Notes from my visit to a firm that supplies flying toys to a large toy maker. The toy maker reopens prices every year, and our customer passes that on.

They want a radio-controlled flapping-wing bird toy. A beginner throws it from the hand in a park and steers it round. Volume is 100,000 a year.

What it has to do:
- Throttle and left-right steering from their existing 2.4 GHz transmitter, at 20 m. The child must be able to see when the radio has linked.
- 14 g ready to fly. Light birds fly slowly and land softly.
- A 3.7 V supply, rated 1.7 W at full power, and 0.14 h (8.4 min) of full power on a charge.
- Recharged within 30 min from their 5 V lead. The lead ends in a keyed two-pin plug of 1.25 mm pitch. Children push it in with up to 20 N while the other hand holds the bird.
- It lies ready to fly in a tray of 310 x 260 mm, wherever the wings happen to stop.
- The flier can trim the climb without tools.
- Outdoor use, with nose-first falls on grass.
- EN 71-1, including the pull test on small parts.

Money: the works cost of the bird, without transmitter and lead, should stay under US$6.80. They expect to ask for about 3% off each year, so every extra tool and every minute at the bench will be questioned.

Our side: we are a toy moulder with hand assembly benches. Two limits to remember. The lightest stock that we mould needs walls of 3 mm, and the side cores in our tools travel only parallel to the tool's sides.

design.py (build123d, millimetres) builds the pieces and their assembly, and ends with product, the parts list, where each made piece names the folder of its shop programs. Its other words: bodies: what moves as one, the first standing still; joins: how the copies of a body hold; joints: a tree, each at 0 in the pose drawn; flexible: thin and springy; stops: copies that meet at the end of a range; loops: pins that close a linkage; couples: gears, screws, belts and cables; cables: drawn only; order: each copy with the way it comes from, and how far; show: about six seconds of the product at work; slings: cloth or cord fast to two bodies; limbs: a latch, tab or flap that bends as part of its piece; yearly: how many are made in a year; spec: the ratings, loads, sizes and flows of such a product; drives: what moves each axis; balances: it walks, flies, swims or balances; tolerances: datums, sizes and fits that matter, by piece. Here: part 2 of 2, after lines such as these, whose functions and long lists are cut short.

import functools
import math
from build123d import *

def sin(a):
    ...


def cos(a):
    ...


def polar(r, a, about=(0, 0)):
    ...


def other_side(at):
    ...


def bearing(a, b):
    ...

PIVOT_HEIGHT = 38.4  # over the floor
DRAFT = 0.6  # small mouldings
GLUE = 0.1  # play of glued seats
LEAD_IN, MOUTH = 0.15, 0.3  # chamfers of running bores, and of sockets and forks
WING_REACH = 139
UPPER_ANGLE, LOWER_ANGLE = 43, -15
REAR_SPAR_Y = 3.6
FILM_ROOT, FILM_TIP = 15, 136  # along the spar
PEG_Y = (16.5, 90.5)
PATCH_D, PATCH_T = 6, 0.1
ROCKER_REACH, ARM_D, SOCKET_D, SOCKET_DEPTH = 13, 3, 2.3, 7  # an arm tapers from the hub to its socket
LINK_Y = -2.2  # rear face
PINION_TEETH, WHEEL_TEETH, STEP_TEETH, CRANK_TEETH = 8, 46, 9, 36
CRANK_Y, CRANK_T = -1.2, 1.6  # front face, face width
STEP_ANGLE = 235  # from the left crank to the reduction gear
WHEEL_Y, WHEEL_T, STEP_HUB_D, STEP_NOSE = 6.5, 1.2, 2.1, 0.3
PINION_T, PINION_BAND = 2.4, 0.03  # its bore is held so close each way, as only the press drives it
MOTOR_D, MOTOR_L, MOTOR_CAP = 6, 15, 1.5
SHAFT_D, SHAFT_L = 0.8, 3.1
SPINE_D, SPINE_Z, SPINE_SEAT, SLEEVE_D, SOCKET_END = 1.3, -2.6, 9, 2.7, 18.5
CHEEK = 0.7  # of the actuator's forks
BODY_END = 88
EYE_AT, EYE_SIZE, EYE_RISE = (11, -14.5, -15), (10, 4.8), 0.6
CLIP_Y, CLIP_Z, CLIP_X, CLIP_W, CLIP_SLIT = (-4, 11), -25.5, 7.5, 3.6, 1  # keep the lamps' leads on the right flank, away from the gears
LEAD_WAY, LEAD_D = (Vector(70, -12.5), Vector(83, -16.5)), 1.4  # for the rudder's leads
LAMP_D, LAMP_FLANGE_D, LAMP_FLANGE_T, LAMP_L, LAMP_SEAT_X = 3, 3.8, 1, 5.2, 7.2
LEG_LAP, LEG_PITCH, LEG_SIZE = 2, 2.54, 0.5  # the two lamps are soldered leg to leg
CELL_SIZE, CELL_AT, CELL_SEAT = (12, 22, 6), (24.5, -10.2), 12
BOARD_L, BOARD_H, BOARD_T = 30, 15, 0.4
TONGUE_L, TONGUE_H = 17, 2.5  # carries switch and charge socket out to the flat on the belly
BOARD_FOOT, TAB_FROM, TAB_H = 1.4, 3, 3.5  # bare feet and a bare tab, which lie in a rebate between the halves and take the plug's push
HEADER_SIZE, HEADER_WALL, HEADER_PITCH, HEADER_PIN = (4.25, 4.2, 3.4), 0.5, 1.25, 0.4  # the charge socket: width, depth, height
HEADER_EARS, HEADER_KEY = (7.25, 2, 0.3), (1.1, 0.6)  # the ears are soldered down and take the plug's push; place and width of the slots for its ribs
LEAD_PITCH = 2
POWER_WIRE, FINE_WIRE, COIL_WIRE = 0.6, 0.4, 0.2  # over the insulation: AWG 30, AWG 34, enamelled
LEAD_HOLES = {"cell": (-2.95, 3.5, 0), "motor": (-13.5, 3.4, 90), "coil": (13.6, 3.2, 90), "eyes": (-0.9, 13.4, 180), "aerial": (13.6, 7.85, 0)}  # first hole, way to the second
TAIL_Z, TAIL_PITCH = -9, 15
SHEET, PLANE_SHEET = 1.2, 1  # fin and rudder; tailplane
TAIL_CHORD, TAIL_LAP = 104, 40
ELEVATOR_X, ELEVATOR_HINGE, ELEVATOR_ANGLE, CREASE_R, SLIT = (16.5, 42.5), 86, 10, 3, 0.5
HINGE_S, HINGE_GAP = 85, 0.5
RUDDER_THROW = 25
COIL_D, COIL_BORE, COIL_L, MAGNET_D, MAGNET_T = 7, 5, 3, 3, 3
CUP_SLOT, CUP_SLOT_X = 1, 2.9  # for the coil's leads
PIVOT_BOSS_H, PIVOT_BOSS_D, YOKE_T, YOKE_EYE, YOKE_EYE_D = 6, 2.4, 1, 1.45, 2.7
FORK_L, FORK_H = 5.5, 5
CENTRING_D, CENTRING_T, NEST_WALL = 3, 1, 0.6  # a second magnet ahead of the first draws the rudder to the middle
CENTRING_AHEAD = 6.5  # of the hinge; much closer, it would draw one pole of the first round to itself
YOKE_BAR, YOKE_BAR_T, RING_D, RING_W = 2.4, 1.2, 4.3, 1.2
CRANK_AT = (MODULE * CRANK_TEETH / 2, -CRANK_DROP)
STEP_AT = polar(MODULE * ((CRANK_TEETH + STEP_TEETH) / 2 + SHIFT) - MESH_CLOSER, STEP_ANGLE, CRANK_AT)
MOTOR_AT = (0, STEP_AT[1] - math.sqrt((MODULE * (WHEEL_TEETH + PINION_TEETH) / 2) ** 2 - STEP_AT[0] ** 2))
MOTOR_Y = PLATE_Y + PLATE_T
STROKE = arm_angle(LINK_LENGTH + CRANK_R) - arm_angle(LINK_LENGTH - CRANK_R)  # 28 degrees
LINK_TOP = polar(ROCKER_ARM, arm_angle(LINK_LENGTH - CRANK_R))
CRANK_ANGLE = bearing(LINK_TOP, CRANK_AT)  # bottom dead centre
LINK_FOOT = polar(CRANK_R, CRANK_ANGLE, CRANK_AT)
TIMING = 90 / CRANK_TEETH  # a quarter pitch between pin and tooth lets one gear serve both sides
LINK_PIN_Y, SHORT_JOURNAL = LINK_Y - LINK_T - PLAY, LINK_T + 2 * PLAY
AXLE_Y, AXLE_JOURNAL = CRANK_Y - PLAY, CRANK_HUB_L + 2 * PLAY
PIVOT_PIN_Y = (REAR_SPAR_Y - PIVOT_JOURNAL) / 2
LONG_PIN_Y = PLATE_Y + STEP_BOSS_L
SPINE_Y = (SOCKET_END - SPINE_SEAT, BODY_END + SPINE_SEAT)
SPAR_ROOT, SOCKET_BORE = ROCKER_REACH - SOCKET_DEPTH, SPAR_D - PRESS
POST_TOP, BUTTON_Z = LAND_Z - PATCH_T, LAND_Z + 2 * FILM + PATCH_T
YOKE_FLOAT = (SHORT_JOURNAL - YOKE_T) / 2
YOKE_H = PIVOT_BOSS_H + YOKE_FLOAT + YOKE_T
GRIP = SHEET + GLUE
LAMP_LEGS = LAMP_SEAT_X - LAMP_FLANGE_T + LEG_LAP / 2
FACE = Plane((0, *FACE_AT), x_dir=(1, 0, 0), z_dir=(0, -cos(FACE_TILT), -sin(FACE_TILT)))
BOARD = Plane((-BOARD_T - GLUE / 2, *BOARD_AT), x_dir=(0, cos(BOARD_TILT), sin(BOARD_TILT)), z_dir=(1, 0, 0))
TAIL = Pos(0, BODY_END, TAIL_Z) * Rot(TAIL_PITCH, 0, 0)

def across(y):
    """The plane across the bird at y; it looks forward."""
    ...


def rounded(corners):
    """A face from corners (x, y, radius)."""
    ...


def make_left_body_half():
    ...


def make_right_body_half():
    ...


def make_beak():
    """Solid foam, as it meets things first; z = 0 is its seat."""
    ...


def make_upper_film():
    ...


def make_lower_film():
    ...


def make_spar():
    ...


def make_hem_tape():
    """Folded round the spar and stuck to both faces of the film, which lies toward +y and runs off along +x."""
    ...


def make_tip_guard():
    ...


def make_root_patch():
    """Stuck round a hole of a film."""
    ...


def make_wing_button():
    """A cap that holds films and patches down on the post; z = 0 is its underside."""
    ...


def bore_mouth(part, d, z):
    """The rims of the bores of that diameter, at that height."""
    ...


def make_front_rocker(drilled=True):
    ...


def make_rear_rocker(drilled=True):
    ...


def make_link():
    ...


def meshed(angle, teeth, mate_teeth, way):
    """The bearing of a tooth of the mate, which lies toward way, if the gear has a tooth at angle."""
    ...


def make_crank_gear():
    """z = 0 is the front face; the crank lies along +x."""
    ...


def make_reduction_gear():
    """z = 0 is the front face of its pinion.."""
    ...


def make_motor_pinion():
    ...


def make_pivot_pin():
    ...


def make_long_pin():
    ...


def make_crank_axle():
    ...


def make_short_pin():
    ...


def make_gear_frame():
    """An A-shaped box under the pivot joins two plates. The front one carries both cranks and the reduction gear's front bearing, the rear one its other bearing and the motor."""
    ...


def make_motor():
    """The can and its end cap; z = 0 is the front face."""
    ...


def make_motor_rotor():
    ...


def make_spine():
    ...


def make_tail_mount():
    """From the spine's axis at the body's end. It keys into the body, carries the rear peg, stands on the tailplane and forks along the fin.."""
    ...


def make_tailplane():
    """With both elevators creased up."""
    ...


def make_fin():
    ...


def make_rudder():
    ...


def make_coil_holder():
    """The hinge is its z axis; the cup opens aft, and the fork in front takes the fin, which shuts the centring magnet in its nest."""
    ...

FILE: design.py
def make_rudder_yoke():
    """The hinge is its z axis; the ring carries the magnet, the fork the rudder, and the bar stops on the cup's rim."""
    back = YOKE_BAR + YOKE_BAR_T
    with BuildPart() as yoke:
        with BuildSketch(Plane.YZ):
            with Locations((YOKE_BAR, 0)):
                Rectangle(YOKE_BAR_T, 2 * YOKE_H, align=(Align.MIN, Align.CENTER))
        extrude(amount=SHEET / 2 + CHEEK, both=True)
        for z in (YOKE_H - YOKE_T, -YOKE_H):
            with BuildSketch(Plane.XY.offset(z)):
                Circle(YOKE_EYE_D / 2)
                Rectangle(YOKE_EYE_D, back, align=(Align.CENTER, Align.MIN))
                Circle(YOKE_EYE / 2, mode=Mode.SUBTRACT)
            extrude(amount=YOKE_T)
        with BuildSketch(Plane.YZ):
            Circle(RING_D / 2)
            Rectangle(back, RING_D / 2, align=(Align.MIN, Align.CENTER))
            Circle((MAGNET_D + GLUE) / 2, mode=Mode.SUBTRACT)
        extrude(amount=RING_W / 2, both=True)
        with BuildSketch(Plane.YZ):
            with Locations((back, 0)):
                Rectangle(FORK_L - YOKE_BAR_T, FORK_H, align=(Align.MIN, Align.CENTER))
        extrude(amount=SHEET / 2 + CHEEK, both=True)
        with BuildSketch(across(back)):
            Rectangle(GRIP, 2 * YOKE_H)
        extrude(amount=-FORK_L, taper=-DRAFT, mode=Mode.SUBTRACT)
        chamfer(yoke.edges().filter_by(Axis.Z).group_by(Axis.Y)[-1].sort_by(lambda e: abs(e.center().X))[:2], MOUTH)
        chamfer([edge for z in (YOKE_H, -YOKE_H) for edge in bore_mouth(yoke, YOKE_EYE, z)], LEAD_IN)
    return yoke.part


def make_rudder_coil():
    with BuildPart() as coil:
        with BuildSketch(Plane.XZ):
            Circle(COIL_D / 2)
            Circle(COIL_BORE / 2, mode=Mode.SUBTRACT)
        extrude(amount=COIL_L / 2, both=True)
    return coil.part


def disc_magnet(d, length):
    with BuildPart() as magnet:
        with BuildSketch():
            Circle(d / 2)
        extrude(amount=length)
        chamfer(magnet.edges().filter_by(GeomType.CIRCLE), 0.2)
    return magnet.part


def make_rudder_magnet():
    return disc_magnet(MAGNET_D, MAGNET_T)


def make_centring_magnet():
    """It lies across the bird, with its poles against those of the rudder's magnet.."""
    return disc_magnet(CENTRING_D, CENTRING_T)


# Electrics


def board_corners():
    aft = [(TONGUE_L / 2, -TONGUE_H, 0.5), (TONGUE_L / 2, -BOARD_FOOT, 0.5), (BOARD_L / 2 - 1.5, -BOARD_FOOT, 0), (BOARD_L / 2, 0, 0)]
    top = [(BOARD_L / 2, BOARD_H + TAB_H, 1), (TAB_FROM, BOARD_H + TAB_H, 1), (TAB_FROM, BOARD_H, 0.5), (-BOARD_L / 2, BOARD_H, 1)]
    return aft + top + [(-x, y, r) for x, y, r in aft[::-1]]


def make_receiver_board():
    outline = rounded(board_corners())
    with BuildPart() as board:
        extrude(outline, amount=BOARD_T, dir=(0, 0, 1))
    return board.part


def make_charge_socket():
    """Two-pin header; z = 0 lies on the board, and the mouth is y = 0."""
    width, deep, high = HEADER_SIZE
    room = deep - 2 * HEADER_WALL
    with BuildPart() as socket:
        Box(width, deep, high, align=(Align.CENTER, Align.MIN, Align.MIN))
        with Locations((0, deep / 2, 0)):
            Box(*HEADER_EARS, align=(Align.CENTER, Align.CENTER, Align.MIN))
        with Locations((0, 0, HEADER_WALL)):
            Box(width - 2 * HEADER_WALL, room, high - 2 * HEADER_WALL, align=(Align.CENTER, Align.MIN, Align.MIN), mode=Mode.SUBTRACT)
        with Locations(*[(way * HEADER_KEY[0], 0, high / 2) for way in (-1, 1)]):
            Box(HEADER_KEY[1], room, high, align=(Align.CENTER, Align.MIN, Align.MIN), mode=Mode.SUBTRACT)
        with Locations(*[(way * HEADER_PITCH / 2, 2 * HEADER_WALL, high / 2) for way in (-1, 1)]):
            Box(HEADER_PIN, room + HEADER_PIN, HEADER_PIN, align=(Align.CENTER, Align.MIN, Align.CENTER))
        with Locations(*[(way * HEADER_PITCH / 2, deep, 0) for way in (-1, 1)]):
            Box(HEADER_PIN, HEADER_PIN, (high + HEADER_PIN) / 2, align=(Align.CENTER, Align.MIN, Align.MIN))
    return socket.part


def make_cell():
    """Pouch cell, size 601220, with 2 mm for its protection board.."""
    with BuildPart() as cell:
        Box(*CELL_SIZE)
        fillet(cell.edges().filter_by(Axis.Y), 1.5)
    return cell.part


def make_eye_lamp():
    """3 mm lamp, its flange on z = 0; the legs are set aside by half their width, to lap those of its twin."""
    with BuildPart() as lamp:
        with BuildSketch():
            Circle(LAMP_D / 2)
        extrude(amount=LAMP_L)
        fillet(lamp.edges().sort_by(Axis.Z)[-1], LAMP_D / 2 - 0.1)
        with BuildSketch():
            Circle(LAMP_FLANGE_D / 2)
        extrude(amount=LAMP_FLANGE_T)
        with BuildSketch():
            with GridLocations(LEG_PITCH, 0, 2, 1):
                Rectangle(LEG_SIZE, LEG_SIZE, align=(Align.CENTER, Align.MIN))
        extrude(amount=-LAMP_LEGS)
    return lamp.part


# Places

BIRD = Pos(0, 0, PIVOT_HEIGHT)
HINGE = TAIL * Pos(0, HINGE_S, 0)
THROWN = HINGE * Rot(0, 0, -RUDDER_THROW)
UPRIGHT = Location(Plane.YZ)
STEP_TURN = meshed(CRANK_ANGLE + TIMING, CRANK_TEETH, STEP_TEETH, STEP_ANGLE)
PINION_TURN = meshed(STEP_TURN, WHEEL_TEETH, PINION_TEETH, bearing(STEP_AT, MOTOR_AT))
SPARS = [(LOWER_ANGLE, 0), (180 - UPPER_ANGLE, 0), (180 - LOWER_ANGLE, REAR_SPAR_Y), (UPPER_ANGLE, REAR_SPAR_Y)]  # two on the front rocker, two on the rear


def lengthwise(at, y, turn=0):
    """Places a piece with its z axis forward, through at = (x, z)."""
    return BIRD * Pos(at[0], y, at[1]) * Rot(90, 0, 0) * Rot(0, 0, turn)


def along_spar(angle, y, r, way=1):
    """Places a piece with its z axis along a spar and its x axis aft."""
    return BIRD * Location(Plane((r * cos(angle), y, r * sin(angle)), x_dir=(0, 1, 0), z_dir=(way * cos(angle), 0, way * sin(angle))))


if __name__ == "__main__":
    crank_gear, link, crank_axle, short_pin = make_crank_gear(), make_link(), make_crank_axle(), make_short_pin()
    spar, hem_tape, tip_guard, patch, button, lamp = make_spar(), make_hem_tape(), make_tip_guard(), make_root_patch(), make_wing_button(), make_eye_lamp()
    assembly = Compound(children=[
        BIRD * make_gear_frame(),  # Gear frame-1
        BIRD * make_left_body_half(),  # Left body half-1
        BIRD * make_right_body_half(),  # Right body half-1
        BIRD * Location(FACE) * make_beak(),  # Beak-1
        lengthwise(MOTOR_AT, MOTOR_Y) * make_motor(),  # Motor-1
        lengthwise(MOTOR_AT, MOTOR_Y) * make_motor_rotor(),  # Motor rotor-1
        lengthwise(MOTOR_AT, MOTOR_Y - SHAFT_L, PINION_TURN) * make_motor_pinion(),  # Motor pinion-1
        lengthwise(STEP_AT, CRANK_Y, STEP_TURN) * make_reduction_gear(),  # Reduction gear-1
        lengthwise(CRANK_AT, CRANK_Y, CRANK_ANGLE) * crank_gear,  # Crank gear-1
        lengthwise(other_side(CRANK_AT), CRANK_Y, 180 - CRANK_ANGLE) * crank_gear,  # Crank gear-2
        *[lengthwise(at, AXLE_Y) * crank_axle for at in (CRANK_AT, other_side(CRANK_AT))],  # Crank axle
        lengthwise(STEP_AT, LONG_PIN_Y) * Rot(180, 0, 0) * make_long_pin(),  # Long pin-1
        lengthwise((0, 0), PIVOT_PIN_Y) * make_pivot_pin(),  # Pivot pin-1
        lengthwise((0, 0), 0) * make_front_rocker(),  # Front rocker-1
        lengthwise((0, 0), REAR_SPAR_Y) * make_rear_rocker(),  # Rear rocker-1
        lengthwise(LINK_TOP, LINK_Y, CRANK_ANGLE) * link,  # Link-1
        lengthwise(other_side(LINK_TOP), LINK_Y, 180 - CRANK_ANGLE) * link,  # Link-2
        *[lengthwise(at, LINK_PIN_Y) * short_pin for at in (LINK_FOOT, other_side(LINK_FOOT), LINK_TOP, other_side(LINK_TOP))],  # Short pin
        *[BIRD * HINGE * Rot(flip, 0, 0) * Pos(0, 0, YOKE_H + YOKE_FLOAT) * short_pin for flip in (0, 180)],  # Short pin
        *[along_spar(a, y, SPAR_ROOT) * spar for a, y in SPARS],  # Spar
        *[along_spar(a, y, (FILM_ROOT + FILM_TIP) / 2, math.copysign(1, sin(a) * cos(a))) * hem_tape for a, y in SPARS],  # Hem tape
        *[along_spar(a, y, FILM_TIP) * tip_guard for a, y in SPARS],  # Tip guard
        BIRD * make_upper_film(),  # Upper wing film-1
        BIRD * make_lower_film(),  # Lower wing film-1
        lengthwise((0, SPINE_Z), SPINE_Y[1]) * make_spine(),  # Spine-1
        *[BIRD * Pos(0, y, z) * patch for z in (POST_TOP, BUTTON_Z - PATCH_T) for y in PEG_Y],  # Root patch
        *[BIRD * Pos(0, y, BUTTON_Z) * button for y in PEG_Y],  # Wing button
        BIRD * Pos(0, BODY_END, SPINE_Z) * make_tail_mount(),  # Tail mount-1
        BIRD * TAIL * make_tailplane(),  # Tailplane-1
        BIRD * TAIL * UPRIGHT * make_fin(),  # Fin-1
        BIRD * HINGE * make_coil_holder(),  # Coil holder-1
        BIRD * HINGE * make_rudder_coil(),  # Rudder coil-1
        BIRD * HINGE * UPRIGHT * Pos(-CENTRING_AHEAD, 0, -CENTRING_T / 2) * make_centring_magnet(),  # Centring magnet-1
        BIRD * THROWN * make_rudder_yoke(),  # Rudder yoke-1
        BIRD * THROWN * UPRIGHT * Pos(0, 0, -MAGNET_T / 2) * make_rudder_magnet(),  # Rudder magnet-1
        BIRD * THROWN * UPRIGHT * make_rudder(),  # Rudder-1
        BIRD * Location(BOARD) * make_receiver_board(),  # Receiver board-1
        BIRD * Location(BOARD) * Pos(TONGUE_L / 4, -TONGUE_H, BOARD_T) * make_charge_socket(),  # Charge socket-1
        BIRD * Pos(0, *CELL_AT) * make_cell(),  # Cell-1
        *[BIRD * Pos(side * (LAMP_SEAT_X - LAMP_FLANGE_T), *EYE_AT[1:]) * Rot(0, 0, 90 - side * 90) * Rot(0, 90, 0) * lamp for side in (1, -1)],  # Eye lamp
    ])


def at(x, y, z):
    return [x, y, z + PIVOT_HEIGHT]


def on_axis(place, y):
    return at(place[0], y, place[1])


def on_tail(x, along, up):
    return list((BIRD * TAIL * Pos(x, along, up)).position)


def into_board(holes, k, side=1):
    """The last two points of a lead that comes down on hole k, from the side of the parts or from behind."""
    along, up, way = LEAD_HOLES[holes]
    face = BOARD_T if side > 0 else 0
    return [list((BIRD * Location(BOARD) * Pos(*polar(k * LEAD_PITCH, way, (along, up)), face + side * off)).position) for off in (2, 0)]


def hinge(name, on, moves, place, y, **more):
    return {"name": name, "type": "hinge", "on": on, "moves": moves, "at": on_axis(place, y), "axis": AFT, **more}


def wire(d, finish, *points):
    """A lead through points on the bird; each leaves along the line between its neighbours."""
    ways = [Vector(b) - Vector(a) for a, b in zip([points[0], *points], [*points[1:], points[-1]])]
    return {"d": d, "finish": finish, "through": [["airframe", p, list(w.normalized())] for p, w in zip(points, ways)]}


def cell_lead(k):
    """Plus, minus and the thermistor's."""
    x, end, z = 3.2 + 0.9 * k, CELL_AT[0] + CELL_SIZE[1] / 2, CELL_AT[1]
    return wire((POWER_WIRE, POWER_WIRE, FINE_WIRE)[k], ("red plastic", "black plastic", "yellow plastic")[k], at(x, end, z), at(x, end + 2, z - 0.5), at(x + 0.5, 40 + k, -18), at(4.4 + k / 2, 44 + 2 * k, -24 + k), *into_board("cell", k))


def motor_lead(k):
    z, end = MOTOR_AT[1] + 2.4 * (k - 0.5), MOTOR_Y + MOTOR_L
    return wire(POWER_WIRE, ("red plastic", "blue plastic")[k], at(0, end, z), at(0, end + 2, z), at(3, 30.5, z + 0.3), at(3.6, 34 - k, z + 0.3), *into_board("motor", k))


def eye_lead(k):
    """From the lamps' soldered legs, low along the right flank and through both clips."""
    z, clip = EYE_AT[2] + LEG_PITCH * (k - 0.5), -CLIP_X - 0.8 - k * FINE_WIRE * 1.3
    last = into_board("eyes", k, -1)
    flank = [(0, EYE_AT[1] + LEG_SIZE, z), (-k, EYE_AT[1] + 2.5, z - 0.5), (-5 - k, -10, -22.5 + k), *[(clip, y + way * CLIP_W * 0.7, CLIP_Z) for y in CLIP_Y for way in (-1, 1)], (-9 - k, 28, -22 + k)]
    turn = at(-6, last[0][1] - 3, last[0][2] - PIVOT_HEIGHT - 1 + k)
    return wire(FINE_WIRE, ("black plastic", "red plastic")[k], *[at(*p) for p in flank], turn, *last)


def coil_lead(k):
    """Through the groove in the seam, where glue relieves it, then along the keel under the tailplane."""
    shift = (2 * k - 1) * COIL_WIRE * 0.7
    groove = [at(LEAD_D / 4, p.X, p.Y + shift) for p in (Line(*LEAD_WAY) @ t for t in (0, 0.4, 0.8))]
    keel = [(1.2, -6, -5.6), (1.1, 4, -3.5), (1.1, 13.5, -6.7), (1.1, 22, -5), (1.1, 32, -3.5), (1.1, 60, -1.6), (2.4, 75, -1.2), (CUP_SLOT_X, HINGE_S - 5, 0), (CUP_SLOT_X, HINGE_S - COIL_L / 2, 0)]
    return wire(COIL_WIRE, ("#b02418 plastic", "copper")[k], *into_board("coil", k)[::-1], *groove, *[on_tail(x, s, h + shift) for x, s, h in keel])


def put(copies, way, travel):
    return {"put": copies if isinstance(copies, list) else [copies], "from": way, "travel": travel}


def spar_steps(n):
    angle = SPARS[n - 1][0]
    return [{"put": [f"Hem tape-{n}"], "in_place": "wound"}, put(f"Tip guard-{n}", [cos(angle), 0, sin(angle)], 5)]  # the tape is folded once round the spar


def wing_steps(name, first, second, patches, patch_side):
    """A film is hemmed to both its spars on a flat template, and is limp enough to let them be pushed home in turn. The second is listed apart"""
    out = {n: Vector(cos(SPARS[n - 1][0]), 0, sin(SPARS[n - 1][0])) for n in (first, second)}
    return [
        {"group": f"{name} wing", "steps": [{"put": [f"{name} wing film-1"]}, put([f"Root patch-{n}" for n in patches], patch_side, 5), put(f"Spar-{first}", list(out[first]), WING_REACH), *spar_steps(first)]},
        {"group": f"{name} wing's second spar", "steps": [{"put": [f"Spar-{second}"]}, *spar_steps(second)]},
        {"put": [f"@{name} wing"], "path": [list(out[first] * (SOCKET_DEPTH + 1)), [0, 0, WING_REACH]]},
        put(f"@{name} wing's second spar", list(out[second]), WING_REACH),
    ]


def made(folder, material, finish, **more):
    return {"folder": folder, "material": material, "finish": finish, **more}


AFT, FORE, ABOVE, BELOW, LEFT = [0, 1, 0], [0, -1, 0], [0, 0, 1], [0, 0, -1], [1, 0, 0]
TAIL_AFT, TAIL_FORE = [0, cos(TAIL_PITCH), sin(TAIL_PITCH)], [0, -cos(TAIL_PITCH), -sin(TAIL_PITCH)]
TAIL_UP, TAIL_DOWN = [0, -sin(TAIL_PITCH), cos(TAIL_PITCH)], [0, sin(TAIL_PITCH), -cos(TAIL_PITCH)]
RUDDER_AFT = list((THROWN * Pos(0, 1, 0)).position - THROWN.position)
RUDDER_LEFT = list((THROWN * Pos(1, 0, 0)).position - THROWN.position)
MOTOR_NAME = "coreless DC motor 615, 6 x 15 mm, 3.7 V 2 W, 3.4 ohm, 33000 rpm, 0.8 mm shaft"
WHITE, NATURAL = "#e9e9ea plastic", "#f1f0ea plastic"

product = {
    "name": "Radio-controlled flapping-wing flying bird toy",
    "yearly": 100000,
    "balances": True,
    "pieces": {
        "Left body half": made("left_body_half", "foam", WHITE),
        "Right body half": made("right_body_half", "foam", WHITE),
        "Beak": made("beak", "foam", "#cfd0d4 plastic"),
        "Upper wing film": made("upper_wing_film", "PET", "#86b030 plastic", flexible=True),
        "Lower wing film": made("lower_wing_film", "PET", "clear", flexible=True),
        "Spar": {"bought": "pultruded carbon rod 1 x 133", "material": "carbon fibre", "finish": "black plastic", "grams": 0.16},
        "Hem tape": {"bought": "clear polyester adhesive tape 11 x 121", "material": "PET", "finish": "clear", "grams": 0.05, "flexible": True},
        "Tip guard": {"bought": "vinyl end cap for 1 mm rod", "material": "PVC", "finish": "clear", "grams": 0.005},
        "Root patch": {"bought": "clear polyester adhesive ring 6 x 1.5 x 0.1", "material": "PET", "finish": "clear", "grams": 0.004, "flexible": True},
        "Wing button": made("wing_button", "PA6", NATURAL),
        "Gear frame": made("gear_frame", "PA6-GF30", NATURAL),  # plain nylon gives so much that the cranks leave their mesh
        "Front rocker": made("front_rocker", "acetal (POM)", NATURAL),
        "Rear rocker": made("rear_rocker", "acetal (POM)", NATURAL),
        "Link": made("link", "acetal (POM)", NATURAL),
        "Crank gear": made("crank_gear", "acetal (POM)", NATURAL),
        "Reduction gear": made("reduction_gear", "PA6", NATURAL),
        "Motor pinion": made("motor_pinion", "acetal (POM)", NATURAL),
        "Pivot pin": made("pivot_pin", "stainless steel 420", "stainless steel"),
        "Long pin": made("long_pin", "stainless steel 420", "stainless steel"),
        "Crank axle": made("crank_axle", "stainless steel 420", "stainless steel"),
        "Short pin": made("short_pin", "stainless steel 304", "stainless steel"),  # hardly magnetic, as two stand by the rudder's magnet
        "Motor": {"bought": MOTOR_NAME, "material": "steel", "finish": "nickel", "grams": 1.4},
        "Motor rotor": {"bought": MOTOR_NAME, "material": "steel", "finish": "steel", "grams": 0.4},
        "Spine": {"bought": "pultruded carbon rod 1.3 x 87.5", "material": "carbon fibre", "finish": "black plastic", "grams": 0.18},
        "Tail mount": made("tail_mount", "PA6", NATURAL),
        "Tailplane": made("tailplane", "foam", "#4f9138 plastic"),  # polystyrene foam sheet, as fin and rudder; it keeps a crease
        "Fin": made("fin", "foam", WHITE),
        "Rudder": made("rudder", "foam", WHITE),
        "Coil holder": made("coil_holder", "PA6", "black plastic"),
        "Rudder yoke": made("rudder_yoke", "PA6", "black plastic"),
        "Rudder coil": {"bought": "self-bonded actuator coil 7 x 5 x 3, 50 ohm, 3 V", "material": "copper", "finish": "copper", "grams": 0.25},
        "Rudder magnet": {"bought": "MAGNET 3x3"},
        "Centring magnet": {"bought": "MAGNET 3x1"},
        "Receiver board": made("receiver_board", "FR4", "green"),
        "Charge socket": {"bought": "two-pin header, 1.25 mm pitch, right-angle, surface mount, Molex PicoBlade 53261-0271", "material": "PA6", "finish": NATURAL, "grams": 0.1},
        "Cell": {"bought": "lithium polymer cell 601220, 3.7 V 0.07 Ah 20C, 5C charge, with protection board and 10k thermistor on a third lead", "finish": "aluminium", "grams": 2.1},
        "Eye lamp": {"bought": "red LED, 3 mm round, 2 V 20 mA, its legs cropped to 7.2", "material": "resin", "finish": "#2a1512 plastic", "grams": 0.07},
    },
    "bodies": {
        "airframe": [],
        "motor rotor": ["Motor rotor-1", "Motor pinion-1"],
        "reduction gear": ["Reduction gear-1"],
        "left crank": ["Crank gear-1", "Short pin-1"],
        "right crank": ["Crank gear-2", "Short pin-2"],
        "left link": ["Link-1"],
        "right link": ["Link-2"],
        "front rocker": ["Front rocker-1", "Short pin-3", "Lower wing film-1", "Root patch-1", "Root patch-2", *[f"{name}-{n}" for name in ("Spar", "Hem tape", "Tip guard") for n in (1, 2)]],
        "rear rocker": ["Rear rocker-1", "Short pin-4", "Upper wing film-1", "Root patch-3", "Root patch-4", *[f"{name}-{n}" for name in ("Spar", "Hem tape", "Tip guard") for n in (3, 4)]],
        "rudder": ["Rudder yoke-1", "Rudder magnet-1", "Rudder-1"],
    },
    "joins": [
        ["Motor-1", "Gear frame-1", "glue"],
        ["Motor pinion-1", "Motor rotor-1", "press"],
        *[[pin_copy, "Gear frame-1", "press"] for pin_copy in ("Crank axle-1", "Crank axle-2", "Long pin-1", "Pivot pin-1")],
        *[[f"Short pin-{n}", seat, "press"] for n, seat in enumerate(("Crank gear-1", "Crank gear-2", "Front rocker-1", "Rear rocker-1", "Coil holder-1", "Coil holder-1"), 1)],
        *[[f"Spar-{n}", "Front rocker-1" if n < 3 else "Rear rocker-1", "press"] for n in (1, 2, 3, 4)],
        *[[f"{name}-{n}", f"Spar-{n}", "glue"] for name in ("Hem tape", "Tip guard") for n in (1, 2, 3, 4)],
        *[[f"Hem tape-{n}", "Lower wing film-1" if n % 2 else "Upper wing film-1", "glue"] for n in (1, 2, 3, 4)],
        *[[f"Root patch-{n}", "Lower wing film-1" if n < 3 else "Upper wing film-1", "glue"] for n in (1, 2, 3, 4)],
        *[[copy, seat, "glue"] for n, seat in enumerate(("Gear frame-1", "Tail mount-1"), 1) for copy in ("Spine-1", f"Wing button-{n}")],
        ["Left body half-1", "Right body half-1", "glue"],  # for good: the cell is built in
        *[[copy, half, "glue"] for copy in ("Gear frame-1", "Spine-1", "Tail mount-1", "Cell-1", "Receiver board-1", "Beak-1") for half in ("Left body half-1", "Right body half-1")],
        ["Eye lamp-1", "Eye lamp-2", "solder"],
        ["Charge socket-1", "Receiver board-1", "solder"],
        ["Eye lamp-2", "Right body half-1", "glue"],
        ["Fin-1", "Tailplane-1", "glue"],
        ["Fin-1", "Tail mount-1", "glue"],
        ["Tailplane-1", "Tail mount-1", "glue"],
        ["Coil holder-1", "Fin-1", "glue"],
        ["Rudder coil-1", "Coil holder-1", "glue"],
        ["Centring magnet-1", "Coil holder-1", "glue"],
        ["Rudder magnet-1", "Rudder yoke-1", "glue"],
        ["Rudder-1", "Rudder yoke-1", "glue"],
    ],
    "joints": [
        hinge("flap", "airframe", "left crank", CRANK_AT, CRANK_Y),
        hinge("right crank", "airframe", "right crank", other_side(CRANK_AT), CRANK_Y),
        hinge("reduction", "airframe", "reduction gear", STEP_AT, WHEEL_Y),
        hinge("motor", "airframe", "motor rotor", MOTOR_AT, MOTOR_Y),
        hinge("left link", "left crank", "left link", LINK_FOOT, LINK_Y),
        hinge("right link", "right crank", "right link", other_side(LINK_FOOT), LINK_Y),
        hinge("front rocker", "airframe", "front rocker", (0, 0), 0, range=[-STROKE, 0]),
        hinge("rear rocker", "airframe", "rear rocker", (0, 0), REAR_SPAR_Y, range=[0, STROKE]),
        {"name": "rudder", "type": "hinge", "on": "airframe", "moves": "rudder", "at": on_tail(0, HINGE_S, 0), "axis": TAIL_UP, "range": [0, 2 * RUDDER_THROW]},
    ],
    "stops": [{"joint": "rudder", "at": end, "between": ["Rudder yoke-1", "Coil holder-1"]} for end in (0, 2 * RUDDER_THROW)],
    "loops": [
        {"between": ["left link", "front rocker"], "at": on_axis(LINK_TOP, LINK_Y), "axis": AFT},
        {"between": ["right link", "rear rocker"], "at": on_axis(other_side(LINK_TOP), LINK_Y), "axis": AFT},
    ],
    "couples": [
        {"follows": "right crank", "drive": "flap", "ratio": -1, "between": ["Crank gear-2", "Crank gear-1"]},
        {"follows": "reduction", "drive": "flap", "ratio": -CRANK_TEETH / STEP_TEETH, "between": ["Reduction gear-1", "Crank gear-1"]},
        {"follows": "motor", "drive": "reduction", "ratio": -WHEEL_TEETH / PINION_TEETH, "between": ["Motor pinion-1", "Reduction gear-1"]},
    ],
    "slings": [["Upper wing film-1", "rear rocker", "front rocker"], ["Lower wing film-1", "front rocker", "rear rocker"]],

    "limbs": [  # tabs of the tailplane, bent by hand to 10 degrees up or down; the crease holds them
        {"name": f"{name} elevator", "of": "Tailplane-1", "box": [[min(side * x for x in ELEVATOR_X), ELEVATOR_HINGE, -SHEET], [max(side * x for x in ELEVATOR_X), TAIL_CHORD + 1, 4 * SHEET]],
         "at": on_tail(side * sum(ELEVATOR_X) / 2, ELEVATOR_HINGE, 0), "axis": LEFT, "range": [-2 * ELEVATOR_ANGLE, 0]}
        for name, side in (("left", 1), ("right", -1))
    ],
    "drives": [
        {"joint": "flap", "by": ["Motor-1", "Motor rotor-1"], "rated": 0.007, "peak": 0.018, "speed": 5250},  # 0.4 mN m at 20,000 rpm and 0.41 A, 14.6 beats a second, without the controller's limit; 1 mN m and 1 A stalled
        {"joint": "rudder", "by": ["Rudder coil-1", "Rudder magnet-1"], "rated": 0.0001, "peak": 0.0001, "speed": 250},
    ],
    # CELL: 3.7 V, by the red and black pair; 0.45 A at full throttle, where the controller holds it, 0.33 A in level flight, 1.1 A stalled, of the 1.4 A that the cell gives.
    # Switched off, it lies on the BQ21040 charger: 245 mA from the 5 V socket, about 20 minutes. That reads the cell's thermistor by the yellow lead, and lights a lamp by the socket.
    # VBAT: the cell through the 0.3 A slide switch, 70 mA. +2V8: from VBAT by an MCP1700 (250 mA), for the nRF52810 radio controller, the rudder and the lamps.
    # Motor: on CELL by the red and blue pair, with freewheel diode, through two AO3400A (5.7 A) in series: one is pulsed, and the slide switch itself opens the other. No brake or encoder.
    # The motor loses 0.65 W at full throttle; the air that enters under it and leaves by the hatch keeps it near 70 C.
    # Rudder coil: bridge of DMG1012T and DMG1013T (0.46 A), 55 mA on +2V8, by the enamelled pair. Eye lamps: in parallel on one output, 120 ohm and 7 mA, by the fine pair.
    # The controller reads the motor's current on a 0.1 ohm shunt and the cell on a divider. Its program, not part of this design, stops the motor at 0.7 A for 0.3 s, at 3.0 V and on loss of signal.
    # It also trims the motor to 0.38 A, and so the bird to 0.45 A, but slowly, over some seconds, so that a stall still reaches the 0.7 A.
    # The leads are soldered, as plugs weigh too much. The enamelled pair is twisted, and drawn side by side
    "cables": [
        *[cell_lead(k) for k in (0, 1, 2)],
        *[lead(k) for lead in (motor_lead, coil_lead, eye_lead) for k in (0, 1)],
        wire(FINE_WIRE, "white plastic", *into_board("aerial", 0, -1)[::-1], at(-5.5, 58, -14.5), at(-10.8, 49, -13), at(-13.9, 36, -14.5)),  # no lead but the aerial, a quarter wave with its free end glued to the right flank
    ],
    "order": [
        {"group": "yoke", "steps": [{"put": ["Rudder yoke-1"]}, put("Rudder magnet-1", RUDDER_LEFT, 5)]},
        {"group": "actuator", "steps": [
            {"put": ["Coil holder-1"]},
            put("Rudder coil-1", TAIL_AFT, 6),
            put("@yoke", TAIL_AFT, 8),
            put("Short pin-5", TAIL_UP, 5),
            put("Short pin-6", TAIL_DOWN, 5),
            put("Centring magnet-1", TAIL_FORE, 8),
        ]},
        {"group": "tail", "steps": [{"put": ["Fin-1"]}, put("Tailplane-1", TAIL_FORE, 115), put("@actuator", TAIL_AFT, 30), put("Rudder-1", RUDDER_AFT, 12), put("Tail mount-1", TAIL_FORE, 45)]},
        {"group": "motor", "steps": [{"put": ["Motor-1", "Motor rotor-1"]}, put("Motor pinion-1", FORE, 6)]},
        {"group": "drive", "steps": [
            {"put": ["Gear frame-1"]},
            put("Reduction gear-1", BELOW, 20),
            put("Long pin-1", AFT, 16),
            put("@motor", AFT, 12),
            put("Crank gear-1", FORE, 8),
            put("Crank gear-2", FORE, 8),
            put(["Crank axle-1", "Crank axle-2"], FORE, 10),
            put("Rear rocker-1", FORE, 12),
            put("Front rocker-1", FORE, 12),
            put("Pivot pin-1", FORE, 16),
            put(["Link-1", "Link-2"], FORE, 4),
            put([f"Short pin-{n}" for n in (1, 2, 3, 4)], FORE, 6),
            put("Spine-1", AFT, 12),
        ]},
        {"group": "eyes", "steps": [{"put": ["Eye lamp-2"]}, put("Eye lamp-1", AFT, 6)]},
        {"group": "board", "steps": [{"put": ["Receiver board-1"]}, put("Charge socket-1", LEFT, 5)]},
        # Eyes, drive, tail, aerial and last the cell are soldered to the board on the bench and tried. All then goes into the right half; the left one carries nothing
        {"put": ["Right body half-1"]},
        put("@eyes", LEFT, 16),
        put("@board", LEFT, 10),
        put("Cell-1", LEFT, 12),
        put("@drive", LEFT, 30),
        put("@tail", AFT, 20),
        put("Left body half-1", LEFT, 65),
        put("Beak-1", list(FACE.z_dir), 8),
        *wing_steps("Lower", 1, 3, (1, 2), BELOW),
        *wing_steps("Upper", 4, 2, (3, 4), ABOVE),
        put(["Wing button-1", "Wing button-2"], ABOVE, 10),
    ],
    "show": [
        {"light": True, "seconds": 0.4},
        {"move": {"flap": 720, "rudder": RUDDER_THROW}, "seconds": 2, "steady": True},
        {"move": {"flap": 1440, "rudder": 2 * RUDDER_THROW}, "seconds": 1.8, "steady": True},
        {"move": {"flap": 2160, "rudder": 0}, "seconds": 1.8, "steady": True},
    ],
    "tolerances": {"Motor pinion": {"features": [{"at": [0, 0, -PINION_T / 2], "size": [-PINION_BAND, PINION_BAND]}]}},
    "spec": {"grams": 14, "size": [270, 230, None], "volts": 3.7, "watts": 1.7, "run_hours": 0.14, "use": "toy, outdoor",
             "loads": [*[{"joint": name, "newton_metres": 0.045} for name in ("front rocker", "rear rocker")],  # as the wings turn round at full power
                       {"on": "Receiver board-1", "newtons": 20, "way": list(BOARD.y_dir), "at": list((BIRD * Location(BOARD) * Pos(TONGUE_L / 4, -TONGUE_H, 0)).position)}]},  # the charge plug, while the other hand holds the body
}
